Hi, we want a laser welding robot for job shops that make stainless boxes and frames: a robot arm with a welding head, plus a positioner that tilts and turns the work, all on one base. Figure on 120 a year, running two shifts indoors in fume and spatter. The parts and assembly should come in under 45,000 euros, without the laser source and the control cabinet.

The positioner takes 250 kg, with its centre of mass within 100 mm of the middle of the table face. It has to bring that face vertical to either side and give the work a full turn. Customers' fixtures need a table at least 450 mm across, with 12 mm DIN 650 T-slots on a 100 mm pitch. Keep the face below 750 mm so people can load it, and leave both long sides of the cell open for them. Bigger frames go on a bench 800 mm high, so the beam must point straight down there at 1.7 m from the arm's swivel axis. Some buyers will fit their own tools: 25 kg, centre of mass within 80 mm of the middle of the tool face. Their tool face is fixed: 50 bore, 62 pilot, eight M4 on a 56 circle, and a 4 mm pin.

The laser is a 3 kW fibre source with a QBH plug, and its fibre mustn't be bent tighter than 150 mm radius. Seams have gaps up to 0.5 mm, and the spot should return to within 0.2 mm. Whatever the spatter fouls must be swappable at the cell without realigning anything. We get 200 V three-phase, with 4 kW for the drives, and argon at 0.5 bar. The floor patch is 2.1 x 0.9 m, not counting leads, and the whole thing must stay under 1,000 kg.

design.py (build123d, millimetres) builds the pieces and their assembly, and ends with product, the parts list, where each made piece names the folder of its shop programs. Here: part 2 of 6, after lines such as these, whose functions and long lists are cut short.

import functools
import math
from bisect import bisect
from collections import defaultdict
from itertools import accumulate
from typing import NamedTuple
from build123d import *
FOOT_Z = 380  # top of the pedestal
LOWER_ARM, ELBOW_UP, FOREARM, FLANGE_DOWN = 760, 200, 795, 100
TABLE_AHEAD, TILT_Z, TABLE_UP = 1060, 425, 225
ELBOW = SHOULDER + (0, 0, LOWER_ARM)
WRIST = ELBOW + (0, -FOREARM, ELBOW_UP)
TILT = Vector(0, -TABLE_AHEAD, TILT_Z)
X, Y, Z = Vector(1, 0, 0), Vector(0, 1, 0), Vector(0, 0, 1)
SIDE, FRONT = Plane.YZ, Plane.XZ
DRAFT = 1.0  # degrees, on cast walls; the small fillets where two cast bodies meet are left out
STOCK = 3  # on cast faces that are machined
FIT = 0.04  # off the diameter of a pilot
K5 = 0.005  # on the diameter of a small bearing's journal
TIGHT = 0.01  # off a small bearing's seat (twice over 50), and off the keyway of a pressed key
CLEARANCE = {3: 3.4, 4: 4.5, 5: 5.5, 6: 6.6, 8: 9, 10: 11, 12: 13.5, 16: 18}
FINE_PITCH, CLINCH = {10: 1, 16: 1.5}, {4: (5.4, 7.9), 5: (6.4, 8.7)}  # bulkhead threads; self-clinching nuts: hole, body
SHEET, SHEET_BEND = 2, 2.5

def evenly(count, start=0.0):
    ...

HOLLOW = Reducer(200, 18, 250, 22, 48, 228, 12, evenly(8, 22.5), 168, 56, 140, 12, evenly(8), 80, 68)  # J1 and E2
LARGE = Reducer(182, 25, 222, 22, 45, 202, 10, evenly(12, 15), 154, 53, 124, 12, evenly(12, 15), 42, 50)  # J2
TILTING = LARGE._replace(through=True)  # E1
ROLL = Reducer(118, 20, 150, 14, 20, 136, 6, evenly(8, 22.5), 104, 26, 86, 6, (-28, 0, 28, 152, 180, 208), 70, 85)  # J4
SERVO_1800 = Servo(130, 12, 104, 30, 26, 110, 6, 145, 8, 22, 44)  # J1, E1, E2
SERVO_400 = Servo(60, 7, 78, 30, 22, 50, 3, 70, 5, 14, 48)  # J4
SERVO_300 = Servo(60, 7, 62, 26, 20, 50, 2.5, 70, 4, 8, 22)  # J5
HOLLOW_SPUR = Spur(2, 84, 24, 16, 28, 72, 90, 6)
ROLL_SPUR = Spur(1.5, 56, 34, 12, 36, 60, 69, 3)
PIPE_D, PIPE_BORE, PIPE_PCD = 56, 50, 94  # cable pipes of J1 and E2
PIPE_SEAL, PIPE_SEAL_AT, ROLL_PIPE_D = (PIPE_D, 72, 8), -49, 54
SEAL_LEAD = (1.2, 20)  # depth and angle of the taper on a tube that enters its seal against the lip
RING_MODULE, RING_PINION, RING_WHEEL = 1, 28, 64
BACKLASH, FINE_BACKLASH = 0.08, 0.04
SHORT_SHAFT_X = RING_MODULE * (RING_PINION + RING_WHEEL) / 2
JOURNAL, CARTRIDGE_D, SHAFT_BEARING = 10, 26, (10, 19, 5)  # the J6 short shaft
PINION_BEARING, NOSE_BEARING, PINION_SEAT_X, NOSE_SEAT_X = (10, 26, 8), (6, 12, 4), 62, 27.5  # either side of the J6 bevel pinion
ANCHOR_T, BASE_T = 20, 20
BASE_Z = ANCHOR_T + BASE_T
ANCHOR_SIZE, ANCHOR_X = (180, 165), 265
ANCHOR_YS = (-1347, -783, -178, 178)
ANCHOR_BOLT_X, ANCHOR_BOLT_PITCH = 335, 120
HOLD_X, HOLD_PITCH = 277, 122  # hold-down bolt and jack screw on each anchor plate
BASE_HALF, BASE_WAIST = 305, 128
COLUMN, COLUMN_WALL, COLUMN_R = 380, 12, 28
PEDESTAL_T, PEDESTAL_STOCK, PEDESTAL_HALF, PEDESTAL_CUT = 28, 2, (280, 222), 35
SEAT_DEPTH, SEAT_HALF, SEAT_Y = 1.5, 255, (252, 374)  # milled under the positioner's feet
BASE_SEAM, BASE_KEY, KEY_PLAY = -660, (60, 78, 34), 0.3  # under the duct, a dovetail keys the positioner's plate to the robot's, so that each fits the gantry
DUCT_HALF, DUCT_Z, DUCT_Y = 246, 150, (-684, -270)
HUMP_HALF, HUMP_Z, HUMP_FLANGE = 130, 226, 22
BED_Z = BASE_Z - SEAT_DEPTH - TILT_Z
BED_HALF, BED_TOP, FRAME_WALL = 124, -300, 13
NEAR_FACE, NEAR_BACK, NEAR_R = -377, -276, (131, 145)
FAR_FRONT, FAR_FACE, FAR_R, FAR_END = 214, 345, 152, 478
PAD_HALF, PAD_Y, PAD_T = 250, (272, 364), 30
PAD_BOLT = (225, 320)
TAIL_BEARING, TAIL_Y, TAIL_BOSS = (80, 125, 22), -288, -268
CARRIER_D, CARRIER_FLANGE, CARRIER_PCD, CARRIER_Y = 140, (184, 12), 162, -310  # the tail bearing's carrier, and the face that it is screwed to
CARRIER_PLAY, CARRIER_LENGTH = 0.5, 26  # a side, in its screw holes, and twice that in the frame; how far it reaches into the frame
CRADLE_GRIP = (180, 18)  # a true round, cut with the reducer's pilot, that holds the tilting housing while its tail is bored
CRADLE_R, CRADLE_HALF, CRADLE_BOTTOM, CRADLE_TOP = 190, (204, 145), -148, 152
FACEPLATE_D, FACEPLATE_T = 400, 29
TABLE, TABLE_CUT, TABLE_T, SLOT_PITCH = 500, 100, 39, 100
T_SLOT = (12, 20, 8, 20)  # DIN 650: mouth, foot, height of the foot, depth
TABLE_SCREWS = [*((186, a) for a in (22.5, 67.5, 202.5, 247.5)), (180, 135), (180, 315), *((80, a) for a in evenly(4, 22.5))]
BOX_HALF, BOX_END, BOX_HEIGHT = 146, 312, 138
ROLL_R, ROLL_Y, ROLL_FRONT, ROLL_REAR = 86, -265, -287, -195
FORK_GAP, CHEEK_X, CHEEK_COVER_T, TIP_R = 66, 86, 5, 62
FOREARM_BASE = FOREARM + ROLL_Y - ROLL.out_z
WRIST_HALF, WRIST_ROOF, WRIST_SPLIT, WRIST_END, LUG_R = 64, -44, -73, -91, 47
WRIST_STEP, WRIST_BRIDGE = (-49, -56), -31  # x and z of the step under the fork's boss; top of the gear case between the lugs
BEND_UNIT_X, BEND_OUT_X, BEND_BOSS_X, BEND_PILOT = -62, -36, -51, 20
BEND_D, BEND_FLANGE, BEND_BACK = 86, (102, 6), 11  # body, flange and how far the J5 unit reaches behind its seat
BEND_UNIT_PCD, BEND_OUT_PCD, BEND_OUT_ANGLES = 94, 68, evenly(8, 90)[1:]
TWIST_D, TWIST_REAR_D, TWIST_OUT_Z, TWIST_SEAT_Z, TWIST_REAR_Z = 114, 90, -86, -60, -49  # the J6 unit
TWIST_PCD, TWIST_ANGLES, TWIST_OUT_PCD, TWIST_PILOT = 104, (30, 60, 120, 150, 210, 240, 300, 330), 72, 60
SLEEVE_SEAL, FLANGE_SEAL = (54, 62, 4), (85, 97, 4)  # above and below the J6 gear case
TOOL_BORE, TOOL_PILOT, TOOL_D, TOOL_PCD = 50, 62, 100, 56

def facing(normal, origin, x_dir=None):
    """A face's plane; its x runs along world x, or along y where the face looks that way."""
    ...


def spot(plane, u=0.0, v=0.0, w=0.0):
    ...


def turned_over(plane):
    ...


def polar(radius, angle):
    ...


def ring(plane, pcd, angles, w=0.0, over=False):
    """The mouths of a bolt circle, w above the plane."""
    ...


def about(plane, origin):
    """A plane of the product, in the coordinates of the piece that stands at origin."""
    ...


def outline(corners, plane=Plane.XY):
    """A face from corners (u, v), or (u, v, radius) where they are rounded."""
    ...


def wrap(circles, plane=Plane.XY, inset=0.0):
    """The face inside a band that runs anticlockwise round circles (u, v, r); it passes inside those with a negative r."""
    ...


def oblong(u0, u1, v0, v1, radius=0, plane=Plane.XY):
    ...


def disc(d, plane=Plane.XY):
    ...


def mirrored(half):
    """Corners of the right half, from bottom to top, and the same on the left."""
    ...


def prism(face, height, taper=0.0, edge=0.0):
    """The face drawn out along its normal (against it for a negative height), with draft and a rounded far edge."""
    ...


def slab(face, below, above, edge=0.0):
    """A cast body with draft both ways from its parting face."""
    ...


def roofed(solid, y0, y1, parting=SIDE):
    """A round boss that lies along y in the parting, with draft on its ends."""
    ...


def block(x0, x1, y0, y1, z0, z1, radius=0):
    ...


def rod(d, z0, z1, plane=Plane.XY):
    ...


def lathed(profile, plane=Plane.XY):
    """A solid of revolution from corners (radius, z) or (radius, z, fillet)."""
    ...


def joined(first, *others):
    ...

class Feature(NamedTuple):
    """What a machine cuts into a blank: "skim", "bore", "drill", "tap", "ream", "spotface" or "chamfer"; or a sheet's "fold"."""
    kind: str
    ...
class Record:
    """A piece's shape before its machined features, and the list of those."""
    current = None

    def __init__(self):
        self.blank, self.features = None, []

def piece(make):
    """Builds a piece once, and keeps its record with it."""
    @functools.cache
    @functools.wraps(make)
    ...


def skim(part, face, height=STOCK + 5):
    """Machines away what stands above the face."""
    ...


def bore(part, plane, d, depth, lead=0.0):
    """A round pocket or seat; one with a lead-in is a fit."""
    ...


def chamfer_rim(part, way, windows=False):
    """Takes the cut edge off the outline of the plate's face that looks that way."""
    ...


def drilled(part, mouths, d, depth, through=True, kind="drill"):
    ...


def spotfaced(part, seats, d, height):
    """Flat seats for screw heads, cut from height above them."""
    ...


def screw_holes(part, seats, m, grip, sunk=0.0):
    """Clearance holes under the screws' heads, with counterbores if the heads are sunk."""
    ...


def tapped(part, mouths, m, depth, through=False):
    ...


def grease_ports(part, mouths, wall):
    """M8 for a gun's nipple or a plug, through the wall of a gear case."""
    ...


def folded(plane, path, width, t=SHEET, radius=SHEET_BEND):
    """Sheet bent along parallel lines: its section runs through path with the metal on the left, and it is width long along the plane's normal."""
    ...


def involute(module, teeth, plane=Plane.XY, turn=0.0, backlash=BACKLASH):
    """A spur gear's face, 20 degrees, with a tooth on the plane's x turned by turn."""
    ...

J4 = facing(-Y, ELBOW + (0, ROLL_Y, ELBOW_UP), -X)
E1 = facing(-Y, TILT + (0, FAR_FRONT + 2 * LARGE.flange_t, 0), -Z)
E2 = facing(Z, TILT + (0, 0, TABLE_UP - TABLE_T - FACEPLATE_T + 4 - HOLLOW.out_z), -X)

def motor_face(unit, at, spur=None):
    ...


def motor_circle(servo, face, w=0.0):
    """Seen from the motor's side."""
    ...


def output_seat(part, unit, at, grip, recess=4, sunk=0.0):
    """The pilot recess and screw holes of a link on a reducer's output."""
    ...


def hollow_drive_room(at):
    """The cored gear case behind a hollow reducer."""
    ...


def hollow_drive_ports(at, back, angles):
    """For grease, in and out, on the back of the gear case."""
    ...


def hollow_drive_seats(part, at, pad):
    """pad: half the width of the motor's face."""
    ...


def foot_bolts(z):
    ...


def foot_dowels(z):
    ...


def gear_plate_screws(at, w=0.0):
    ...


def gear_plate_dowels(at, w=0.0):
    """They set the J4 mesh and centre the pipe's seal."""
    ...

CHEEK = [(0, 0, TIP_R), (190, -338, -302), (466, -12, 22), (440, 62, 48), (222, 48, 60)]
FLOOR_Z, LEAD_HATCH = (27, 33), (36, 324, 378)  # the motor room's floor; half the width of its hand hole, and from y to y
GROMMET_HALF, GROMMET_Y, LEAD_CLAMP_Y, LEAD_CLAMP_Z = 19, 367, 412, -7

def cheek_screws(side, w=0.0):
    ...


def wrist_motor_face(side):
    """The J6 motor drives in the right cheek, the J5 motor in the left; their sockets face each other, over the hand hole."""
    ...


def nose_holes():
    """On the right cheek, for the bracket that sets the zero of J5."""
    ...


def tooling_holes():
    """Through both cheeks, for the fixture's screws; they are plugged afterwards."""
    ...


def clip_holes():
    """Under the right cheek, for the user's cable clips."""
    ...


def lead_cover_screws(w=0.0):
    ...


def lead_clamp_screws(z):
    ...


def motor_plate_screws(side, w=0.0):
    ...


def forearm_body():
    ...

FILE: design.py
@functools.cache
def forearm_room():
    """The fork and the tunnel under the motors."""
    plan = mirrored([(FORK_GAP, -100), (FORK_GAP, 135, 60), (51, 235, 60), (51, FOREARM_BASE - 22)])
    side = outline([(-100, -100), (FOREARM_BASE, -100), (FOREARM_BASE, FLOOR_Z[0]), (250, FLOOR_Z[0], 12), (250, 140), (-100, 140)], SIDE.offset(-100))
    crown = prism(outline(mirrored([(60, 100), (56, 215, 40), (0, 262, 45)]), Plane.XY.offset(-50)), 200)
    web = block(-70, 70, 190, 300, FLOOR_Z[0], 200).cut(crown)
    fork = (prism(outline(plan, Plane.XY.offset(-120)), 280) & prism(side, 200)).cut(web, rod(BEND_UNIT_PCD + 14, -80, BEND_BOSS_X, SIDE).cut(rod(BEND_D - 2 * STOCK, -90, 0, SIDE)))
    passage = rod(TOOL_BORE, FOREARM_BASE - 30, FOREARM_BASE + 30, facing(Y, (0, 0, 0)))
    motors = joined(prism(oblong(260, 446, FLOOR_Z[1], 98, 6, SIDE.offset(-52)), 104), prism(oblong(272, 336, 40, 88, 6, SIDE.offset(-58)), 10))
    hatch = block(-LEAD_HATCH[0], LEAD_HATCH[0], *LEAD_HATCH[1:], FLOOR_Z[0] - 3, FLOOR_Z[1] + 3, 8)
    windows = [prism(oblong(-32, 32, -31.5, 31.5, 4, wrist_motor_face(s).offset(-20)), 50) for s in (-1, 1)]
    seats = [rod(d, 40 * s, 100 * s, SIDE) for d, s in ((BEND_D - 2 * STOCK, -1), (49, 1))]
    return [joined(fork, passage, *seats), joined(motors, hatch, *windows)]


@piece
def make_forearm():
    with BuildPart() as part:
        add(forearm_body())
        add(forearm_room(), mode=Mode.SUBTRACT)
        for side in (-1, 1):
            skim(part, oblong(-100, 540, -140, 140, plane=facing(X * side, (side * CHEEK_X, 0, 0))))
            skim(part, oblong(-54, 54, -32, 32, 6, wrist_motor_face(side)), 28)
            tapped(part, motor_plate_screws(side), 4, 8)
            tapped(part, cheek_screws(side), 4, 9)
        unit = facing(-X, (BEND_UNIT_X, 0, 0))
        bore(part, unit.offset(CHEEK_X + BEND_UNIT_X), BEND_FLANGE[0] + 1, CHEEK_X + BEND_UNIT_X)
        bore(part, unit, BEND_D, BEND_BOSS_X - BEND_UNIT_X + 1, lead=0.5)
        tapped(part, ring(unit, BEND_UNIT_PCD, evenly(8, 22.5)), 4, BEND_BOSS_X - BEND_UNIT_X, through=True)
        bore(part, facing(X, (FORK_GAP + 6, 0, 0)), 55 - 2 * TIGHT, 6, lead=0.5)
        skim(part, disc(2 * ROLL_R + 24, facing(Y, (0, FOREARM_BASE + 3, 0))))
        output_seat(part, ROLL, about(J4, WRIST), 22, recess=3)
        bore(part, facing(Y, (0, FOREARM_BASE, 0)), ROLL_PIPE_D, 22, lead=0.5)
        tapped(part, nose_holes() + clip_holes(), 4, 5)
        tapped(part, tooling_holes(), 8, 22, through=True)
        tapped(part, lead_cover_screws() + lead_clamp_screws(FLOOR_Z[0]), 4, FLOOR_Z[1] - FLOOR_Z[0], through=True)
    return part.part


# ---------------------------------------------------------------- wrist body, about the wrist centre
TRUNNION_SCREWS = (-5, 55, 125, 185)
CARTRIDGE, RING_Z, RING_HUB_Z = (-36, -19), (-46, -38), -54
CARTRIDGE_GROOVE, SHIM_T = (11.5, -30, -27), 0.5  # radius and ends of the groove's floor
CARTRIDGE_SCREW_Y = 28
GEAR_CEILING = RING_Z[1] + 0.5


def wrist_cap_screws(z):
    return [facing(-Z, (i * 52, j * 52, z)) for i in (-1, 1) for j in (-1, 1)]


@functools.cache
def wrist_body():
    across, sole, passage = facing(-Y, (0, 0, 0)), WRIST_SPLIT - STOCK - 1, TOOL_BORE / 2
    box = slab(oblong(-WRIST_HALF, WRIST_HALF, sole, WRIST_STEP[1], 3, across), WRIST_HALF, WRIST_HALF, 2.5)
    roof = slab(oblong(WRIST_STEP[0] - STOCK, WRIST_HALF, sole, WRIST_ROOF, 3, across), WRIST_HALF, WRIST_HALF, 2.5)
    bridge = slab(oblong(-passage - 6, passage + 6, WRIST_STEP[1], WRIST_BRIDGE, 0, across), 40, 40, 4)
    profile = prism(wrap([(0, 0, LUG_R), (-50, -62, 4), (50, -62, 4)], SIDE.offset(-80)), 160)
    lugs = [slab(oblong(x0, x1, -66, 60, 0, across), 70, 70) & profile for x0, x1 in ((BEND_OUT_X - STOCK, -passage), (passage, WRIST_HALF + STOCK))]
    return joined(box, roof, bridge, *lugs)


def twist_screws(z):
    return ring(facing(-Z, (0, 0, z)), TWIST_PCD, TWIST_ANGLES)


def wrist_ports():
    """Grease goes in over the bevels, and out beside the spur pinion."""
    return [facing(Z, (SHORT_SHAFT_X, 0, LUG_R)), facing(Y, (54, WRIST_HALF, -52))]


def cartridge_screw(y):
    """From behind, against the upper flank of the cartridge's groove."""
    return facing(Y, (SHORT_SHAFT_X, y, CARTRIDGE_GROOVE[2]))


@piece
def make_wrist():
    under, right, left = facing(-Z, (0, 0, WRIST_SPLIT)), facing(X, (WRIST_HALF, 0, 0)), facing(-X, (BEND_OUT_X, 0, 0))
    with BuildPart() as part:
        add(wrist_body())
        skim(part, oblong(-90, 90, -90, 90, plane=under))
        skim(part, oblong(-90, 90, -100, 80, plane=right))
        skim(part, oblong(-80, 80, -80, -WRIST_STEP[1], plane=facing(-X, (WRIST_STEP[0], 0, 0))))
        skim(part, oblong(-80, 80, -80, -WRIST_ROOF, plane=left))
        seal_top = GEAR_CEILING + SLEEVE_SEAL[2]
        central = [(TWIST_D, TWIST_SEAT_Z, 0.5), (TWIST_REAR_D + 1, TWIST_REAR_Z + 0.5, 0), (RING_MODULE * (RING_WHEEL + 3.2), GEAR_CEILING, 0), (SLEEVE_SEAL[1], seal_top, 0.5), (SLEEVE_SEAL[0] + 1, WRIST_BRIDGE + 0.5, 0)]
        aside = [(RING_MODULE * (RING_PINION + 3), CARTRIDGE[0] - 0.5, 0), (CARTRIDGE_D, CARTRIDGE[1] + SHIM_T, 0.5), (CARTRIDGE_D - 3, 12, 0)]
        for x, steps in ((0, central), (SHORT_SHAFT_X, aside)):  # diameter, end and lead-in of each step, from below
            for (d, end, lead), mouth in zip(steps, (WRIST_SPLIT, *(end for _, end, _ in steps))):
                bore(part, facing(-Z, (x, 0, mouth)), d, end - mouth, lead)
        bore(part, right, PINION_BEARING[1], WRIST_HALF - PINION_SEAT_X, lead=0.3)
        bore(part, SIDE.offset(PINION_SEAT_X), 23, PINION_SEAT_X - SHORT_SHAFT_X - 4)
        bore(part, SIDE.offset(SHORT_SHAFT_X + 4), NOSE_BEARING[1] + 6, SHORT_SHAFT_X - NOSE_SEAT_X - 4)
        bore(part, SIDE.offset(NOSE_SEAT_X + 8), NOSE_BEARING[1], 8, lead=0.3)
        spotfaced(part, [SIDE.offset(NOSE_SEAT_X - 0.6)], 10, 0.6)  # clears the inner ring
        bore(part, left, BEND_PILOT, 4, lead=0.5)
        tapped(part, wrist_cap_screws(WRIST_SPLIT), 6, 11)
        tapped(part, twist_screws(TWIST_SEAT_Z), 4, 10)
        tapped(part, ring(right, 35, TRUNNION_SCREWS), 3, 7)
        tapped(part, ring(left, BEND_OUT_PCD, BEND_OUT_ANGLES), 4, -BEND_OUT_X - TOOL_BORE / 2, through=True)
        for port, wall in zip(wrist_ports(), (36, 55)):
            grease_ports(part, [port], wall)
        drilled(part, [cartridge_screw(LUG_R + 5)], CLEARANCE[5], LUG_R + 5 - CARTRIDGE_SCREW_Y, through=False)
        tapped(part, [cartridge_screw(CARTRIDGE_SCREW_Y)], 5, CARTRIDGE_SCREW_Y - CARTRIDGE_D / 2 + 0.5, through=True)
    return part.part


# ---------------------------------------------------------------- positioner frame, about the crossing of its axes
DRUM_SCREW, PANEL_HALF, PANEL_ZS = 81, 93, (-163, -303)


def frame_bolts(z):
    return [facing(Z, (i * PAD_BOLT[0], j * PAD_BOLT[1], z)) for i in (-1, 1) for j in (-1, 1)]


def drum_screws(w=0.0):
    return [facing(-Y, (i * DRUM_SCREW, NEAR_FACE - w, j * DRUM_SCREW)) for i in (-1, 1) for j in (-1, 1)]


def panel_screws(w=0.0):
    return [facing(-Y, (i * DRUM_SCREW, NEAR_FACE - w, z)) for i in (-1, 1) for z in PANEL_ZS]


def carrier_face():
    return facing(-Y, (0, CARRIER_Y, 0))


def carrier_screws(face, w=0.0):
    return ring(face, CARRIER_PCD, evenly(6), w)


def hood_bolts(w=0.0):
    return ring(facing(Y, (0, FAR_FACE, 0)), 276, evenly(4, 45), w)


@functools.cache
def frame_body():
    bottom, along = BED_Z - STOCK - 2.5, facing(Y, (0, 0, 0))
    side = [(-PAD_Y[1], bottom), (-262, bottom), (-254, BED_Z + 3), (254, BED_Z + 3), (262, bottom), (PAD_Y[1] - 8, bottom), (PAD_Y[1] - 8, -190, 20), (FAR_FACE - 4, -170, 20), (FAR_FACE - 4, -20, 8), (FAR_FRONT + 6, -20, 8), (FAR_FRONT + 6, BED_TOP, 110),
            (NEAR_BACK - 3, BED_TOP, 140), (NEAR_BACK - 3, -20, 8), (-PAD_Y[1], -20, 8)]
    bed = slab(outline(side, SIDE), BED_HALF, BED_HALF, 7)
    near = lathed([(0, NEAR_FACE - 6), (NEAR_R[0], NEAR_FACE - 6, 10), (NEAR_R[0] + 5, -330, 40), (NEAR_R[1], -310, 30), (NEAR_R[1], NEAR_BACK + 1, 11), (0, NEAR_BACK + 1)], along)
    far = lathed([(0, FAR_FRONT - 2), (FAR_R - 4, FAR_FRONT - 2, 13), (FAR_R, FAR_FACE + 6), (0, FAR_FACE + 6)], along)
    drums = roofed(near, NEAR_FACE - 5.5, NEAR_BACK + 0.5), roofed(far, FAR_FRONT - 1.5, FAR_FACE + 5.5)
    duct = slab(oblong(NEAR_FACE - STOCK - 2, -340, BED_Z + 20, -60, 5, SIDE), PANEL_HALF + 7, PANEL_HALF + 7, 2)
    feet = []
    for end in (-1, 1):
        y0, y1 = sorted(end * y for y in PAD_Y)
        pad = slab(oblong(y0 + 1, y1 - 1, bottom - 0.4, BED_Z + PAD_T + 4, 5, SIDE), PAD_HALF, PAD_HALF, 0) & block(-PAD_HALF + 0.5, PAD_HALF - 0.5, y0 - 3, y1 + 3, bottom - 5, 0, 20)
        middle = end * (PAD_Y[1] - 38)
        gusset = prism(outline(mirrored([(184, bottom + 10), (184, BED_Z + PAD_T - 4), (112, -200)]), FRONT.offset(-middle - 50)), 100)
        feet += [pad, gusset & slab(oblong(middle - 35, middle + 35, bottom, -190, 0, SIDE), 200, 200)]
    zero_mark = slab(oblong(NEAR_BACK - 22, NEAR_BACK - 3, 46, 72, 3, SIDE), 5, NEAR_R[1] + 1, 2)
    return joined(bed, *drums, duct, zero_mark, *feet)


@functools.cache
def frame_room():
    """One hollow from drum to drum, open at both ends and below."""
    along, inside = facing(Y, (0, 0, 0)), BED_HALF - FRAME_WALL - 2
    side = [(-PAD_Y[1] + 16, BED_Z + 16, 8), (PAD_Y[1] - 24, BED_Z + 16, 8), (PAD_Y[1] - 24, -200, 10), (FAR_FACE - 18, -175, 10), (FAR_FACE - 18, -60, 8), (FAR_FRONT + 26, -60, 8),
            (FAR_FRONT + 20, BED_TOP - FRAME_WALL, 120), (NEAR_BACK - 17, BED_TOP - FRAME_WALL, 150), (NEAR_BACK - 38, -60, 8), (-PAD_Y[1] + 16, -60, 8)]
    near = lathed([(0, -420), (103, -420), (103, -360), (119, -345, 6), (119, CARRIER_Y - STOCK, 6), (CARRIER_D / 2 - 2, CARRIER_Y - STOCK), (CARRIER_D / 2 - 2, -240), (0, -240)], along)
    far = lathed([(0, 180), (88, 180), (88, FAR_FRONT + LARGE.flange_t + STOCK), (134, FAR_FRONT + LARGE.flange_t + STOCK, 6), (134, 310, 6), (128, 322), (128, 390), (0, 390)], along)
    openings = [prism(oblong(-68, 68, BED_Z + 39, -140, 12, FRONT.offset(330)), 90), block(-80, 80, -200, 200, BED_Z - 30, BED_Z + 30, 20),
                prism(oblong(-46, 46, BED_Z + 21, BED_Z + 97, 6, FRONT.offset(-320)), -70)]
    return joined(prism(outline(side, SIDE.offset(-inside)), 2 * inside), near, far, *openings)


@piece
def make_frame():
    seat = turned_over(about(E1, TILT).offset(LARGE.flange_t))
    with BuildPart() as part:
        add(frame_body())
        add(frame_room(), mode=Mode.SUBTRACT)
        for side, end in ((-1, -1), (-1, 1), (1, -1), (1, 1)):
            skim(part, oblong(-140, 140, -66, 66, 10, facing(-Z, (side * 120, end * 312, BED_Z))))
        skim(part, oblong(-160, 160, BED_Z - 10, 160, 10, facing(-Y, (0, NEAR_FACE, 0))))
        skim(part, disc(CARRIER_FLANGE[0] + 4, carrier_face()))
        bore(part, carrier_face(), CARRIER_D + 4 * CARRIER_PLAY, NEAR_BACK + 2 - CARRIER_Y)
        tapped(part, carrier_screws(carrier_face()), 8, 16)
        skim(part, disc(2 * FAR_R + 24, facing(Y, (0, FAR_FACE, 0))))
        skim(part, disc(LARGE.flange_d + 6, seat))
        bore(part, seat, LARGE.pilot, LARGE.flange_t + 1, lead=1)
        tapped(part, ring(seat, LARGE.case_pcd, LARGE.case_angles), LARGE.case_m, LARGE.flange_t + 1, through=True)
        tapped(part, drum_screws() + panel_screws(), 6, 11)
        tapped(part, hood_bolts(), 6, 12)
        skim(part, oblong(-72, 72, -50, 50, 10, socket_face()), 14)
        tapped(part, socket_plate_screws(), 5, 9)
        spotfaced(part, frame_bolts(BED_Z + PAD_T - 2), 32, 8)
        drilled(part, frame_bolts(BED_Z + PAD_T - 2), CLEARANCE[16], PAD_T - 2)
        drilled(part, frame_dowels(BED_Z + PAD_T + 4), 12, PAD_T + 4, kind="ream")
        spotfaced(part, [drum_plug_seat()], 25, 4)
        tapped(part, [drum_plug_seat()], 12, 13)
    return part.part


def socket_face(w=0.0):
    return facing(Y, (0, PAD_Y[1] - 11 + w, BED_Z + 59))


def socket_plate_screws(w=0.0):
    return [spot(socket_face(w), u, v) for u in (-57, 57) for v in (-30, 30)]


def frame_dowels(z):
    return [facing(Z, (s * 200, s * 346, z)) for s in (-1, 1)]


def drum_plug_seat():
    return facing(Z, (0, -296, NEAR_R[1] - 2))


# ---------------------------------------------------------------- tilting housing
def sump_screws(w=0.0):
    return [facing(-Z, (x, y, CRADLE_BOTTOM - w)) for x in (-170, 0, 170) for y in (-132, 132)]


def trunnion_screws(w=0.0):
    return ring(facing(-Y, (0, TAIL_BOSS, 0)), 60, evenly(6), w)


NECK_HALF = 122
HATCH = spot(facing(Vector(1, 0, -math.tan(math.radians(DRAFT))), (NECK_HALF, 0, 0)), -203, -70)  # on the drafted side of the neck


def hatch_screws(w=0.0):
    return [spot(HATCH, u, v, w) for u in (-19, 19) for v in (-50, 50)]


def side_plug():
    return facing(Vector(*polar(1, 9)), (*polar(CRADLE_R - 0.3, 9), 24), Z)


def table_ports():
    return hollow_drive_ports(about(E2, TILT), HOLLOW.motor - 2, (120, -120))


@functools.cache
def cradle_body():
    (half_x, half_y), along = CRADLE_HALF, facing(Y, (0, 0, 0))
    drum = prism(disc(2 * CRADLE_R), CRADLE_TOP + STOCK, DRAFT)
    plan = mirrored([(half_x - 10, -half_y, 10), (half_x + 4, 0, 1200), (half_x - 10, half_y, 10)])
    case = prism(outline(plan), CRADLE_BOTTOM - STOCK, DRAFT).fuse(prism(outline(plan), 10, 8, 7))
    skirt = lathed([(0, -26), (150, -26), (CRADLE_R, 0), (0, 0)])
    tail = roofed(lathed([(0, TAIL_BOSS - 8), (104, TAIL_BOSS - 8), (106, -240), (92, -236, 4), (92, -120), (0, -120)], along), TAIL_BOSS - STOCK - 2, 0, Plane.XY)
    head = roofed(rod(CRADLE_GRIP[0] + 2 * STOCK, 120, FAR_FRONT + 4, along), 0, FAR_FRONT, Plane.XY)
    neck = slab(oblong(-NECK_HALF, NECK_HALF, -240, -120, 8), 138, 45, 6)
    zero_mark = slab(oblong(NECK_HALF - 6, NECK_HALF + 10, -228, -192, 3), 6, 32, 2)
    return joined(drum, case, skirt, tail, head, neck, zero_mark)


@functools.cache
def cradle_room():
    """Open above for the reducer and below for the motor."""
    at, along = about(E2, TILT), facing(Y, (0, 0, 0))
    deck = at.origin.Z
    well = lathed([(0, deck + STOCK), (134, deck + STOCK), (136, deck - 8, 3), (CRADLE_R - 14, deck - 8, 5), (CRADLE_R - 14, CRADLE_TOP + 20), (0, CRADLE_TOP + 20)])
    gear_case = joined(prism(wrap([(0, 0, 100), (HOLLOW_SPUR.distance, 0, 100)], at), 2 - HOLLOW.motor), rod(256, -32, 0, at),
                       prism(oblong(-61, 61, -61, 61, 10, spot(at, HOLLOW_SPUR.distance)), -HOLLOW.motor - STOCK))
    under = joined(lathed([(0, -12), (150, -12), (CRADLE_R - 14, 8), (CRADLE_R - 15, deck - 22, 5), (0, deck - 22)]), block(-186, 186, -120, 120, CRADLE_BOTTOM - 30, -2, 12),
                   rod(156, 0, FAR_FRONT - 33, along), block(-104, 104, -222, -100, -124, 30, 8), rod(40, -300, -200, along),
                   prism(oblong(-67, 67, -67, 67, 25, motor_face(HOLLOW, at, HOLLOW_SPUR)), -60)).cut(gear_case)
    return joined(well, under, hollow_drive_room(at))


@piece
def make_cradle():
    tail, shoulder = facing(-Y, (0, TAIL_BOSS, 0)), turned_over(about(E1, TILT).offset(LARGE.out_z - 4 + CRADLE_GRIP[1]))
    with BuildPart() as part:
        add(cradle_body())
        add(cradle_room(), mode=Mode.SUBTRACT)
        skim(part, disc(2 * CRADLE_R + 30, Plane.XY.offset(CRADLE_TOP)))
        hollow_drive_seats(part, about(E2, TILT), 62)
        skim(part, oblong(-230, 230, -170, 170, plane=facing(-Z, (0, 0, CRADLE_BOTTOM))))
        tapped(part, sump_screws(), 5, 10)
        skim(part, disc(230, tail))
        bore(part, tail, TAIL_BEARING[0], 4, lead=0.5)
        tapped(part, [m.offset(-4) for m in trunnion_screws()], 8, 16)
        skim(part, disc(206, turned_over(about(E1, TILT).offset(LARGE.out_z - 4))))
        skim(part, disc(CRADLE_GRIP[0] + 36, shoulder).cut(disc(CRADLE_GRIP[0], shoulder)), CRADLE_GRIP[1])
        output_seat(part, TILTING, about(E1, TILT), 24)
        drilled(part, [HATCH], 25, 18)
        tapped(part, hatch_screws(), 5, 9)
        tapped(part, [side_plug()], 16, 15, through=True)
        grease_ports(part, table_ports(), 18)
    return part.part


# ---------------------------------------------------------------- hood over the E1 motor
MOTOR_HOOD_WALL = 6


def motor_hood_shape(inset, past):
    face = wrap([(0, 0, FAR_R + 2), (-95, -140, 24), (95, -140, 24)], facing(-Y, (0, FAR_FACE + 12 - past, 0)), inset)
    chin = outline([(FAR_FACE - 30, -185 + inset), (FAR_FACE + 20, -185 + inset), (FAR_END + 5, -108 + inset), (FAR_END + 5, 200), (FAR_FACE - 30, 200)], SIDE.offset(-200))
    return prism(face, -(FAR_END - FAR_FACE - 12 + past - inset), 2 * DRAFT, 14 - inset) & prism(chin, 400)


@functools.cache
def motor_hood_body():
    to_wall = lambda p: Plane(p, (p.X, 0, max(p.Z, -28)), -Y)
    posts = [prism(outline([(-14, -7), (-7, -14), (50, -14), (50, 14), (-7, 14), (-14, 7)], to_wall(m.origin)), FAR_END - FAR_FACE + 20, 2 * DRAFT) for m in hood_bolts(FAR_END - FAR_FACE)]
    room = motor_hood_shape(MOTOR_HOOD_WALL, 20).cut(*posts)
    return motor_hood_shape(0, 12 + STOCK).cut(room)


@piece
def make_motor_hood():
    with BuildPart() as part:
        add(motor_hood_body())
        skim(part, oblong(-190, 190, -200, 190, plane=facing(-Y, (0, FAR_FACE, 0))))
        screw_holes(part, hood_bolts(40), 6, 40, sunk=FAR_END - FAR_FACE - 40)
    return part.part


# ---------------------------------------------------------------- base
def anchor_places():
    """Each anchor plate's middle, its side, and the way from its jack screw to its hold-down bolt."""
    return [(Vector(side * ANCHOR_X, y, 0), side, end) for y, end in zip(ANCHOR_YS, (-1, 1, -1, 1)) for side in (-1, 1)]


def hold_downs(z):
    return [facing(Z, (side * HOLD_X, c.Y + end * HOLD_PITCH / 2, z)) for c, side, end in anchor_places()]


def jacks(z):
    return [facing(Z, (side * HOLD_X, c.Y - end * HOLD_PITCH / 2, z)) for c, side, end in anchor_places()]


def floor_anchors(z):
    return [facing(Z, (side * ANCHOR_BOLT_X, c.Y + j * ANCHOR_BOLT_PITCH / 2, z)) for c, side, _ in anchor_places() for j in (-1, 1)]


def duct_screws(w=0.0):
    return [facing(X * s, (s * (DUCT_HALF - SHEET + w), y, ANCHOR_T + BASE_T / 2)) for s in (-1, 1) for y in (DUCT_Y[0] + 60, DUCT_Y[1] - 60)]


@piece
def make_anchor_plate():
    (w, h), top = ANCHOR_SIZE, Plane.XY.offset(ANCHOR_T / 2)
    with BuildPart() as part:
        extrude(oblong(-w / 2, w / 2, -h / 2, h / 2, 14, top), -ANCHOR_T)
        drilled(part, [spot(top, ANCHOR_BOLT_X - ANCHOR_X, j * ANCHOR_BOLT_PITCH / 2) for j in (-1, 1)], 14, ANCHOR_T)
        tapped(part, [spot(top, HOLD_X - ANCHOR_X, HOLD_PITCH / 2)], 16, ANCHOR_T, through=True)
    return part.part


def base_key(play=0.0):
    """The right half of the seam between the two plates, from the middle outward."""
    neck, head, length = BASE_KEY
    return [(head + play, BASE_SEAM + length + play, 3), (neck + play, BASE_SEAM + play, 3), (DUCT_HALF - SHEET, BASE_SEAM + play)]


def levelling_holes(part, side):
    """side: 1 behind the seam, -1 in front of it."""
    mine = lambda mouths: [m for m in mouths if (m.origin.Y - BASE_SEAM) * side > 0]
    drilled(part, mine(hold_downs(BASE_Z)), CLEARANCE[16], BASE_T)
    tapped(part, mine(jacks(BASE_Z)), 16, BASE_T, through=True)


@piece
def make_base_plate():
    half = [*base_key(KEY_PLAY), (DUCT_HALF - SHEET, -265, 4), (BASE_HALF + 5, -265, 14), (BASE_HALF + 5, 275, 14)]
    with BuildPart() as part:
        extrude(outline(mirrored(half), Plane.XY.offset(ANCHOR_T)), BASE_T)
        add([block(-150, 150, -150, 150, 0, 50, 40), block(-170, 170, -580, -330, 0, 50, 40)], mode=Mode.SUBTRACT)
        for way in (Z, -Z):
            chamfer_rim(part, way, windows=True)
        levelling_holes(part, 1)
        tapped(part, duct_screws(), 6, 12)
    return part.part


@piece
def make_positioner_plate():
    """Nothing is welded to it, so the seats of the positioner's feet stay in one plane."""
    t = -TABLE_AHEAD
    half = [(BASE_HALF, t - 368, 14), (BASE_HALF, t - 198, 22), (188, t - 194, 30), (BASE_WAIST, t - 115, 40), (BASE_WAIST, t + 115, 40), (188, t + 194, 30), (BASE_HALF, t + 198, 22),
            (BASE_HALF, t + 368, 14), (DUCT_HALF - SHEET, t + 368, 6), *base_key()[::-1]]
    with BuildPart() as part:
        extrude(outline(mirrored(half), Plane.XY.offset(ANCHOR_T)), BASE_T)
        for way in (Z, -Z):
            chamfer_rim(part, way)
        levelling_holes(part, -1)
        for end in (-1, 1):
            skim(part, oblong(-SEAT_HALF, SEAT_HALF, *sorted(t + end * y for y in SEAT_Y), 10, Plane.XY.offset(BASE_Z - SEAT_DEPTH)), SEAT_DEPTH + 1)
        tapped(part, standing(frame_bolts(BED_Z), TILT), 16, BASE_T - SEAT_DEPTH, through=True)
        drilled(part, standing(frame_dowels(BED_Z), TILT), 12, BASE_T - SEAT_DEPTH, kind="ream")
    return part.part


COLUMN_HEIGHT = FOOT_Z - PEDESTAL_T - BASE_Z


@piece
def make_column():
    outer, inner = COLUMN / 2, COLUMN / 2 - COLUMN_WALL
    with BuildPart() as part:
        extrude(oblong(-outer, outer, -outer, outer, COLUMN_R), COLUMN_HEIGHT)
        extrude(oblong(-inner, inner, -inner, inner, COLUMN_R - COLUMN_WALL), COLUMN_HEIGHT, mode=Mode.SUBTRACT)
    return part.part

@piece
def make_pedestal_top():
    """Its face and its holes are cut after welding."""
    (x, y), cut = PEDESTAL_HALF, PEDESTAL_CUT
    half = [(95, -y - 55, 20), (140, -y, 20), (x - cut, -y, 20), (x, -y + cut, 20), (x, y - cut, 20), (x - cut, y, 20)]
    with BuildPart() as part:
        extrude(outline(mirrored(half), Plane.XY.offset(-PEDESTAL_T)), PEDESTAL_T + PEDESTAL_STOCK)
        add(rod(200, -PEDESTAL_T, PEDESTAL_STOCK), mode=Mode.SUBTRACT)
        skim(part, disc(2 * math.hypot(x, y)).cut(disc(230)), PEDESTAL_STOCK)
        for way in (Z, -Z):
            chamfer_rim(part, way)
        tapped(part, foot_bolts(0), 16, PEDESTAL_T, through=True)
        drilled(part, foot_dowels(0), 12, PEDESTAL_T, kind="ream")
    return part.part


@piece
def make_duct():
    apron, length = 388, DUCT_Y[1] - DUCT_Y[0]
    path = [(apron, SHEET), (DUCT_HALF, SHEET), (DUCT_HALF, DUCT_Z), (-DUCT_HALF, DUCT_Z), (-DUCT_HALF, SHEET), (-apron, SHEET)]
    with BuildPart() as part:
        add(folded(FRONT.offset(-DUCT_Y[1]), path, length))
        add([block(s * 366, s * 400, -376, 0, -5, 10) for s in (-1, 1)], mode=Mode.SUBTRACT)
        add(block(-HUMP_HALF + 20, HUMP_HALF - 20, DUCT_Y[0] - 20, -470, DUCT_Z - 10, DUCT_Z + 10, 10), mode=Mode.SUBTRACT)
        add([rod(CLEARANCE[6], -1, 5, m) for m in duct_screws()], mode=Mode.SUBTRACT)
        plate_holes(hump_screws(), CLINCH[5][0])
    return part.part


HUMP_END = -438


def hump_screws(w=0.0):
    """Clear of the motor's hood."""
    return [facing(Z, (s * (HUMP_HALF + 13), y, DUCT_Z + w)) for s in (-1, 1) for y in (HUMP_END - 20, HUMP_END - 125)]


@piece
def make_duct_hump():
    """The lid over the positioner's plugs; it comes off sideways."""
    half = [(HUMP_HALF + HUMP_FLANGE, DUCT_Z + SHEET), (HUMP_HALF, DUCT_Z + SHEET), (HUMP_HALF, HUMP_Z)]
    with BuildPart() as part:
        add(folded(FRONT.offset(-HUMP_END), mirrored(half), HUMP_END - DUCT_Y[0] - 1))
        plate_holes(hump_screws(), CLEARANCE[5])
    return part.part


@piece
def make_hump_end():
    with BuildPart() as part:
        extrude(outline(mirrored([(HUMP_HALF, DUCT_Z), (HUMP_HALF, HUMP_Z, SHEET + SHEET_BEND)]), FRONT.offset(-HUMP_END)), -SHEET)
    return part.part


@piece
def make_duct_end():
    """Closes the duct toward the positioner, whose leads pass in the middle."""
    half = [(80, BASE_Z), (DUCT_HALF, BASE_Z), (DUCT_HALF, DUCT_Z, SHEET + SHEET_BEND), (HUMP_HALF, DUCT_Z), (HUMP_HALF, HUMP_Z, SHEET + SHEET_BEND)]
    with BuildPart() as part:
        extrude(outline([*mirrored(half), (-80, 144, 8), (80, 144, 8)], FRONT.offset(-DUCT_Y[0])), SHEET)
    return part.part


def plate_holes(mouths, d):
    """Holes that the laser cuts."""
    add([rod(d, -8, 8, m) for m in mouths], mode=Mode.SUBTRACT)


# ---------------------------------------------------------------- positioner: table and covers
FACEPLATE_TOP = TABLE_UP - TABLE_T
TABLE_GRIP = 26
FACEPLATE_GRIP = 12  # the screws' heads lie 1 under the table, as DIN 974


def table_screws(z):
    return [facing(Z, (*polar(r, a), z)) for r, a in TABLE_SCREWS]


def table_dowels(z):
    return [facing(Z, (s * 50, s * -115, z)) for s in (-1, 1)]


def table_outline(plane=Plane.XY):
    half = TABLE / 2
    return outline(mirrored([(half - TABLE_CUT, -half), (half, -half + TABLE_CUT), (half, half - TABLE_CUT), (half - TABLE_CUT, half)]), plane)


@piece
def make_table():
    mouth, foot, high, deep = T_SLOT
    tee = mirrored([(foot / 2, -deep), (foot / 2, high - deep), (mouth / 2, high - deep), (mouth / 2, 1)])
    sides = [Vector(*polar(1, a)) for a in evenly(4)]
    pads = [(i * SLOT_PITCH / 2, j * SLOT_PITCH / 2) for i in (-3, -1, 1, 3) for j in (-3, -1, 1, 3) if 3 in (abs(i), abs(j))]
    with BuildPart() as part:
        extrude(table_outline(Plane.XY.offset(FACEPLATE_TOP)), TABLE_T)
        for way in (X, Y):  # T-slots 12, DIN 650
            add([prism(outline(tee, Plane(Z.cross(way) * k * SLOT_PITCH - way * TABLE + Z * TABLE_UP, Z.cross(way), way)), 2 * TABLE) for k in range(-2, 3)], mode=Mode.SUBTRACT)
        drilled(part, [facing(Z, (x, y, TABLE_UP)) for x, y in pads], 25, TABLE_T)
        drilled(part, [facing(Z, (i * 178, j * 178, TABLE_UP)) for i in (-1, 1) for j in (-1, 1)], 8, 12, through=False)
        screw_holes(part, table_screws(FACEPLATE_TOP + TABLE_GRIP), 10, TABLE_GRIP, sunk=TABLE_T - TABLE_GRIP)
        drilled(part, [turned_over(m) for m in table_dowels(FACEPLATE_TOP)], 10, 13, through=False, kind="ream")
        tapped(part, [facing(n, n * TABLE / 2 + Z.cross(n) * j * SLOT_PITCH / 2 + Z * (TABLE_UP - TABLE_T / 2)) for n in sides for j in (-1, 1)], 8, 14)
    return part.part


def faceplate_eyes():
    """For lifting eyes."""
    return ring(Plane.XY, 280, evenly(4), FACEPLATE_TOP)


@piece
def make_faceplate():
    """Between the E2 reducer and the table."""
    with BuildPart() as part:
        extrude(disc(FACEPLATE_D, Plane.XY.offset(FACEPLATE_TOP)), -FACEPLATE_T)
        add(rod(112, 0, TABLE_UP), mode=Mode.SUBTRACT)
        output_seat(part, HOLLOW, about(E2, TILT), FACEPLATE_GRIP, sunk=FACEPLATE_T - 4 - FACEPLATE_GRIP)
        tapped(part, faceplate_eyes(), 8, FACEPLATE_T, through=True)
        tapped(part, table_screws(FACEPLATE_TOP), 10, 18)
        drilled(part, table_dowels(FACEPLATE_TOP), 10, 13, through=False, kind="ream")
    return part.part


DRUM_COVER_R, PANEL_T, TERMINAL_Z = 124, 3, -296


def terminal_screws(w=0.0):
    return [facing(-Y, (i * 36, NEAR_FACE - PANEL_T - w, TERMINAL_Z + j * 25)) for i in (-1, 1) for j in (-1, 1)]


@piece
def make_drum_cover():
    with BuildPart() as part:
        extrude(disc(2 * DRUM_COVER_R, FRONT.offset(-NEAR_FACE)), PANEL_T)
        plate_holes(drum_screws(), CLEARANCE[6])
    return part.part


@piece
def make_front_panel():
    face = FRONT.offset(-NEAR_FACE)
    with BuildPart() as part:
        extrude(oblong(-PANEL_HALF, PANEL_HALF, BED_Z + 26, -92, 4, face), PANEL_T)
        extrude(disc(2 * DRUM_COVER_R + 2, face), PANEL_T, mode=Mode.SUBTRACT)
        plate_holes(panel_screws(), CLEARANCE[6])
        plate_holes([spot(face, 0, TERMINAL_Z)], 30)
        plate_holes(terminal_screws(), CLINCH[5][0])
    return part.part


@piece
def make_rating_plate():
    with BuildPart() as part:
        extrude(oblong(-41, 41, -238, -136, 2, FRONT.offset(PANEL_T - NEAR_FACE)), 1)
    return part.part


@piece
def make_earth_terminal():
    face = facing(-Y, (0, NEAR_FACE - PANEL_T, TERMINAL_Z))
    with BuildPart() as part:
        extrude(oblong(-44, 44, -33, 33, 8, face), 6)
        add(rod(56, 6, 18, face))
        screw_holes(part, terminal_screws(6), 5, 6)
        tapped(part, [face.offset(18)], 12, 18, through=True)
    return part.part


@piece
def make_sump_cover():
    """Under the E2 motor."""
    with BuildPart() as part:
        extrude(oblong(-192, 192, -141, 141, 10, Plane.XY.offset(CRADLE_BOTTOM)), -SHEET)
        plate_holes(sump_screws(), CLEARANCE[5])
    return part.part


@piece
def make_hatch():
    with BuildPart() as part:
        extrude(oblong(-27, 27, -59, 59, 5, HATCH), PANEL_T)
        plate_holes(hatch_screws(), CLEARANCE[5])
    return part.part


POSITIONER_SOCKET = 58  # length of the power socket's cut-out


def positioner_sockets(w=0.0):
    """Power below, encoders above."""
    return Plane(spot(socket_face(w), 0, 14).origin, Z, Y), spot(socket_face(w), 0, -22)


def socket_screws(face, length):
    return [spot(face, i * 16, j * (length / 2 + 7)) for i in (-1, 1) for j in (-1, 1)]


@piece
def make_socket_plate():
    """The positioner's connectors, under the duct's hump."""
    power, encoders = positioner_sockets()
    with BuildPart() as part:
        extrude(oblong(-66, 66, -44, 44, 6, socket_face()), PANEL_T)
        plate_holes(socket_plate_screws(), CLEARANCE[5])
        extrude(oblong(-17, 17, -POSITIONER_SOCKET / 2, POSITIONER_SOCKET / 2, 2, power), PANEL_T, mode=Mode.SUBTRACT)
        plate_holes(socket_screws(power, POSITIONER_SOCKET), CLINCH[4][0])
        plate_holes([encoders], 16.4)
    return part.part


# ---------------------------------------------------------------- turned pieces, each along its own z
def turned(profile):
    Record.current.features.append(Feature("turn", Plane.XY, 0, 0, {"profile": profile}))
    return lathed(profile)


def tube_profile(outside, inside, chamfer=0.5):
    """Corners (radius, z) from steps (diameter, z from, z to), both lists rising in z, with the outer corners broken."""
    walk = [(d / 2, z) for d, a, b in outside for z in (a, b)] + [(d / 2, z) for d, a, b in inside[::-1] for z in (b, a)]
    walk = [p for k, p in enumerate(walk) if p != walk[k - 1]]
    profile = []
    for k, p in enumerate(walk):
        a, b = Vector(*walk[k - 1]) - Vector(*p), Vector(*walk[(k + 1) % len(walk)]) - Vector(*p)
        broken = p[0] and b.normalized().cross(a.normalized()).Z > 0.99 and min(a.length, b.length) > 2.2 * chamfer
        profile += [tuple(round(c, 3) for c in Vector(*p) + v.normalized() * chamfer)[:2] for v in (a, b)] if broken else [p]
    return profile


def led_in(profile, d, end):
    """A tube's profile with a seal's lead-in in place of the broken outer corner at that end."""
    (deep, angle), r = SEAL_LEAD, d / 2
    flank = min((p for p in profile if abs(p[0] - r) < 0.01), key=lambda p: abs(p[1] - end))
    face = max(p for p in profile if abs(p[1] - end) < 0.01)
    moved = {flank: (r, round(end + math.copysign(deep / math.tan(math.radians(angle)), flank[1] - end), 1)), face: (r - deep, end)}
    return [moved.get(p, p) for p in profile]


def hobbed(module, teeth, z0, z1, backlash=BACKLASH):
    Record.current.features.append(Feature("hob", Plane.XY.offset(z1), module, z1 - z0, {"teeth": teeth, "backlash": backlash}))
    blank = disc(module * (teeth + 6), Plane.XY.offset(z0))
    extrude(blank.cut(involute(module, teeth, Plane.XY.offset(z0), backlash=backlash)), z1 - z0, dir=Z, mode=Mode.SUBTRACT)


def keyway(shaft):
    """DIN 6885, a key h9 in a groove JS9: width, and how far the hub's groove reaches from the axis."""
    return {8: (2, 5), 10: (3, 6.4), 14: (5, 9.3), 22: (6, 13.8)}[shaft]


@piece
def make_wheel(spur):
    """The spur wheel on a hollow reducer's input."""
    sunk = 7 if spur.screw > 4 else 0
    with BuildPart() as part:
        add(turned(tube_profile([(spur.module * (spur.wheel + 2), 0, spur.width)], [(spur.bore, 0, spur.width)], 0.3)))
        hobbed(spur.module, spur.wheel, 0, spur.width)
        screw_holes(part, ring(Plane.XY, spur.pcd, evenly(6), spur.width - sunk), spur.screw, spur.width - sunk, sunk)
    return part.part


PINION_HUB = 15


def pinion_set_screw(shaft):
    return facing(-X, (-shaft / 2 - 7, 0, -PINION_HUB / 2))


@piece
def make_pinion(spur, shaft):
    """Keyed to a motor's shaft."""
    (width, reach), top = keyway(shaft), spur.width + 1
    with BuildPart() as part:
        add(turned(tube_profile([(shaft + 14, -PINION_HUB, 0), (spur.module * (spur.pinion + 2), 0, top)], [(shaft, -PINION_HUB, top)], 0.3)))
        hobbed(spur.module, spur.pinion, 0, top)
        Record.current.features.append(Feature("keyway", Plane.XY.offset(top), width, top + PINION_HUB, {"to": reach}))
        add(block(0, reach, -width / 2, width / 2, -PINION_HUB, top), mode=Mode.SUBTRACT)
        tapped(part, [pinion_set_screw(shaft)], 5, 8, through=True)
    return part.part


@piece
def make_cable_pipe():
    """Through J1 and E2, screwed to the reducer's output."""
    end, top = -HOLLOW.motor - 6, HOLLOW.out_z
    with BuildPart() as part:
        add(turned(led_in(tube_profile([(PIPE_D, end, top - 6), (106 - FIT, top - 6, top)], [(PIPE_BORE, end, top)], 1), PIPE_D, end)))
        screw_holes(part, ring(Plane.XY, PIPE_PCD, evenly(3, 22.5), top), 5, 6)
    return part.part


@piece
def make_roll_pipe():
    """The 50 passage through J4, pressed into the forearm."""
    front, rear, d = ROLL.out_z + 21, -ROLL.motor - 5, ROLL_PIPE_D + 0.08
    with BuildPart() as part:
        add(turned(led_in(tube_profile([(d, rear, front)], [(TOOL_BORE, rear, front)]), d, rear)))
    return part.part


def adapter_ports(at):
    """Either side of the motor."""
    return ring(at, 160, (90, 270), -LARGE.motor, over=True)


@piece
def make_motor_adapter():
    """Between the E1 reducer and its motor."""
    back = turned_over(Plane.XY.offset(-LARGE.motor))
    with BuildPart() as part:
        add(turned(tube_profile([(LARGE.flange_d, -LARGE.motor, 0)], [(SERVO_1800.pilot, -LARGE.motor, -LARGE.back - 1), (LARGE.pilot, -LARGE.back - 1, 0)], 1)))
        screw_holes(part, ring(back, LARGE.case_pcd, LARGE.case_angles), LARGE.case_m, LARGE.motor)
        tapped(part, ring(back, SERVO_1800.pcd, evenly(4, 45)), SERVO_1800.screw, 15)
        grease_ports(part, adapter_ports(Plane.XY), LARGE.motor - LARGE.back - 1)
    return part.part


TRUNNION_LENGTH = TAIL_BOSS + 4 - TAIL_Y + TAIL_BEARING[2]


@piece
def make_tail_trunnion():
    """Carries the near end of the tilting housing, and its cables."""
    top = TRUNNION_LENGTH + 10
    with BuildPart() as part:
        add(turned(tube_profile([(TAIL_BEARING[0] - FIT, 0, TRUNNION_LENGTH - TAIL_BEARING[2]), (TAIL_BEARING[0] + 2 * K5, TRUNNION_LENGTH - TAIL_BEARING[2], TRUNNION_LENGTH), (90, TRUNNION_LENGTH, top)], [(40, 0, top)], 1)))
        screw_holes(part, ring(Plane.XY, 60, evenly(6), top), 8, top)
    return part.part


@piece
def make_tail_carrier():
    """Holds the tail bearing. It has no pilot: it finds the axis of E1 on the trunnion, and is then screwed tight."""
    flange, thick = CARRIER_FLANGE
    with BuildPart() as part:
        add(turned(tube_profile([(CARRIER_D, -CARRIER_LENGTH, 0), (flange, 0, thick)], [(TAIL_BEARING[1] - 8, -CARRIER_LENGTH, 2 - CARRIER_LENGTH), (TAIL_BEARING[1], 2 - CARRIER_LENGTH, thick)], 0.5)))
        drilled(part, carrier_screws(Plane.XY, thick), 8 + 2 * CARRIER_PLAY, thick)
    return part.part


@piece
def make_wrist_trunnion():
    """The right pivot of J5. The bevel pinion's bearing centres it on the wrist; one lip takes the pinion's thrust, the other holds the pivot bearing."""
    lip = PINION_SEAT_X + PINION_BEARING[2] - WRIST_HALF
    with BuildPart() as part:
        add(turned(tube_profile([(45 + K5, 0, 8), (47.5, 8, 9)], [(PINION_BEARING[1] - TIGHT, 0, lip), (22, lip, 9)], 0.3)))
        screw_holes(part, ring(Plane.XY, 35, TRUNNION_SCREWS, 4.5), 3, 4.5, sunk=4.5)
    return part.part


SHORT_SHAFT_END, BEVEL_PIN, BEVEL_PIN_Z = -8, 3, -15


@piece
def make_cartridge():
    """Holds the two bearings of the J6 short shaft. It slides in by hand, and a cone-point screw draws it up to its shim."""
    (low, high), (_, seat, wide), (floor, under, over) = CARTRIDGE, SHAFT_BEARING, CARTRIDGE_GROOVE
    r = (CARTRIDGE_D - FIT / 2) / 2
    profile = tube_profile([(2 * r, low, high)], [(seat, low, low + wide), (seat - 2, low + wide, high - wide), (seat, high - wide, high)], 0.3)
    with BuildPart() as part:
        add(turned([*profile[:2], (r, under), (floor, under), (floor, over), (r, over + r - floor), *profile[2:]]))
    return part.part


PINION_Z = (RING_Z[0] - 0.5, GEAR_CEILING)


@piece
def make_short_shaft():
    """From the J6 bevel wheel down to the ring gear."""
    steps = [(RING_MODULE * (RING_PINION + 2), *PINION_Z), (12.4, PINION_Z[1], CARTRIDGE[0]), (JOURNAL + 2 * K5, CARTRIDGE[0], SHORT_SHAFT_END)]
    with BuildPart() as part:
        add(turned(tube_profile(steps, [(0, PINION_Z[0], SHORT_SHAFT_END)], 0.2)))
        hobbed(RING_MODULE, RING_PINION, *PINION_Z, FINE_BACKLASH)
        drilled(part, [facing(X, (JOURNAL / 2, 0, BEVEL_PIN_Z))], BEVEL_PIN, JOURNAL)
    return part.part


RING_HUB_D, RING_BORE = TWIST_PILOT + 0.06, SLEEVE_SEAL[0] + 1  # the hub is s6 in the H6 bore of the J6 unit's input


@piece
def make_ring_gear():
    """Its hub is pressed into the input of the J6 unit, which takes 5 N m at most. Hobbed last, in tempered steel, so that its thin rim stays round."""
    with BuildPart() as part:
        add(turned(tube_profile([(RING_HUB_D, RING_HUB_Z, RING_Z[0]), (RING_MODULE * (RING_WHEEL + 2), *RING_Z)], [(RING_BORE, RING_HUB_Z, RING_Z[1])], 0.3)))
        hobbed(RING_MODULE, RING_WHEEL, *RING_Z, FINE_BACKLASH)
    return part.part


def flange_screws(w=0.0):
    return ring(facing(-Z, (0, 0, TWIST_OUT_Z)), TWIST_OUT_PCD, evenly(8), w)


def tool_screws(z):
    return ring(facing(-Z, (0, 0, z)), TOOL_PCD, evenly(8, 22.5))


@piece
def make_tool_flange():
    """Its sleeve lines the passage, up through the roof's seal."""
    end, rim, top = -FLANGE_DOWN, WRIST_END - 0.5, WRIST_BRIDGE - 0.5
    outside = [(TOOL_PILOT - FIT, end, end + 5), (TOOL_D, end + 5, rim), (FLANGE_SEAL[0], rim, TWIST_OUT_Z), (TWIST_PILOT - FIT, TWIST_OUT_Z, TWIST_OUT_Z + 3), (SLEEVE_SEAL[0], TWIST_OUT_Z + 3, top)]
    with BuildPart() as part:
        add(turned(led_in(tube_profile(outside, [(TOOL_BORE, end, top)]), SLEEVE_SEAL[0], top)))
        tapped(part, tool_screws(end), 4, 8)
        drilled(part, [facing(-Z, (0, -TOOL_PCD / 2, end))], 4, 6, through=False, kind="ream")
        screw_holes(part, flange_screws(4.5), 4, 4.5, sunk=4.5)
    return part.part


# ---------------------------------------------------------------- arm: plates and covers
@piece
def make_wrist_cap():
    """Centred on the case of the J6 unit; it covers that unit's screws and holds the flange's seal."""
    top, deep = Plane.XY.offset(WRIST_SPLIT), WRIST_SPLIT - TWIST_OUT_Z
    with BuildPart() as part:
        extrude(oblong(-WRIST_HALF, WRIST_HALF, -WRIST_HALF, WRIST_HALF, 8, top), WRIST_END - WRIST_SPLIT)
        bore(part, top, TWIST_D, deep, lead=0.5)
        bore(part, top.offset(-deep), FLANGE_SEAL[1], TWIST_OUT_Z - WRIST_END)
        screw_holes(part, wrist_cap_screws(WRIST_END + 7), 6, WRIST_SPLIT - WRIST_END - 7, sunk=7)
    return part.part


def roll_ports(at):
    """Over and under the pipe."""
    return ring(at, 90, (90, 270), -ROLL.motor, over=True)


@piece
def make_gear_plate():
    """Closes the J4 gear case and carries its motor."""
    at = about(J4, ELBOW)
    back, thick = turned_over(at.offset(-ROLL.motor)), ROLL.motor + ROLL_Y - ROLL_REAR
    with BuildPart() as part:
        extrude(wrap([(0, 0, ROLL_R - 3), (ROLL_SPUR.distance, 0, 43)], back), -thick)
        bore(part, back, 66, 7, lead=0.5)
        bore(part, back.offset(-7), 58, thick - 7)
        bore(part, turned_over(motor_face(ROLL, at, ROLL_SPUR)), SERVO_400.pilot, thick, lead=0.5)
        tapped(part, motor_circle(SERVO_400, motor_face(ROLL, at, ROLL_SPUR)), SERVO_400.screw, 11)
        screw_holes(part, gear_plate_screws(at, thick), 6, thick)
        drilled(part, gear_plate_dowels(at, thick), 6, thick, kind="ream")
        grease_ports(part, roll_ports(at), thick)
    return part.part


@piece
def make_cheek_cover():
    with BuildPart() as part:
        extrude(wrap(CHEEK, SIDE, inset=1), CHEEK_COVER_T)
        plate_holes(cheek_screws(1, -CHEEK_X), CLEARANCE[4])
    return part.part


@piece
def make_lead_cover():
    """Under the wrist motors' plugs; their leads leave by the grommet in its notch."""
    half, front, rear = LEAD_HATCH
    with BuildPart() as part:
        extrude(oblong(-half - 13, half + 13, front - 6, rear + 6, 5, Plane.XY.offset(FLOOR_Z[0])), -SHEET)
        add(block(-GROMMET_HALF, GROMMET_HALF, GROMMET_Y - 8, rear + 20, 0, 40, 4), mode=Mode.SUBTRACT)
        plate_holes(lead_cover_screws(), CLEARANCE[4])
    return part.part


@piece
def make_motor_plate():
    """Carries a wrist motor; its slots tension the belt."""
    with BuildPart() as part:
        extrude(oblong(-51, 51, -31, 31, 6), PANEL_T)
        plate_holes([Plane.XY], SERVO_300.pilot + 0.2)
        plate_holes(ring(Plane.XY, SERVO_300.pcd, evenly(4, 45)), CLEARANCE[4])
        add([block(u - 4.5, u + 4.5, v - 2.25, v + 2.25, 0, PANEL_T, 2.25) for u in (-40, 40) for v in (-20, 20)], mode=Mode.SUBTRACT)
    return part.part


HAN_SOCKETS = ((95, 58), (40, 76))  # x of each multi-pole socket, length of its cut-out
BOARD_SIZE, BOARD_HOLES, BOARD_AT, BOARD_T, BOARD_GAP = (70, 46), (60, 36), (-78, 56), 1.6, 7


def plate_face(w=0.0):
    return facing(Y, (0, BOX_END + w, 0))


def on_plate(x, z, w=0.0):
    return facing(Y, (x, BOX_END + w, z))


def han_screws(w=0.0):
    return [m for x, length in HAN_SOCKETS for m in socket_screws(on_plate(x, BOX_HEIGHT / 2, w), length)]


def board_posts(w=0.0):
    return [turned_over(on_plate(BOARD_AT[0] + i * BOARD_HOLES[0] / 2, BOARD_AT[1] + j * BOARD_HOLES[1] / 2, w)) for i in (-1, 1) for j in (-1, 1)]


AIR_PORT, USER_SOCKET, GAS_PORT, EARTH_STUD = (-10, 35), (-10, 69), (-10, 103), (-112, 106)
WATER_PORTS = ((-35, 30), (-35, 52))
BOARD_PLUGS, CELL_X, CELL_ZS = ((-17, 12), (-2, 12), (14, -12)), -62, (91, 108)
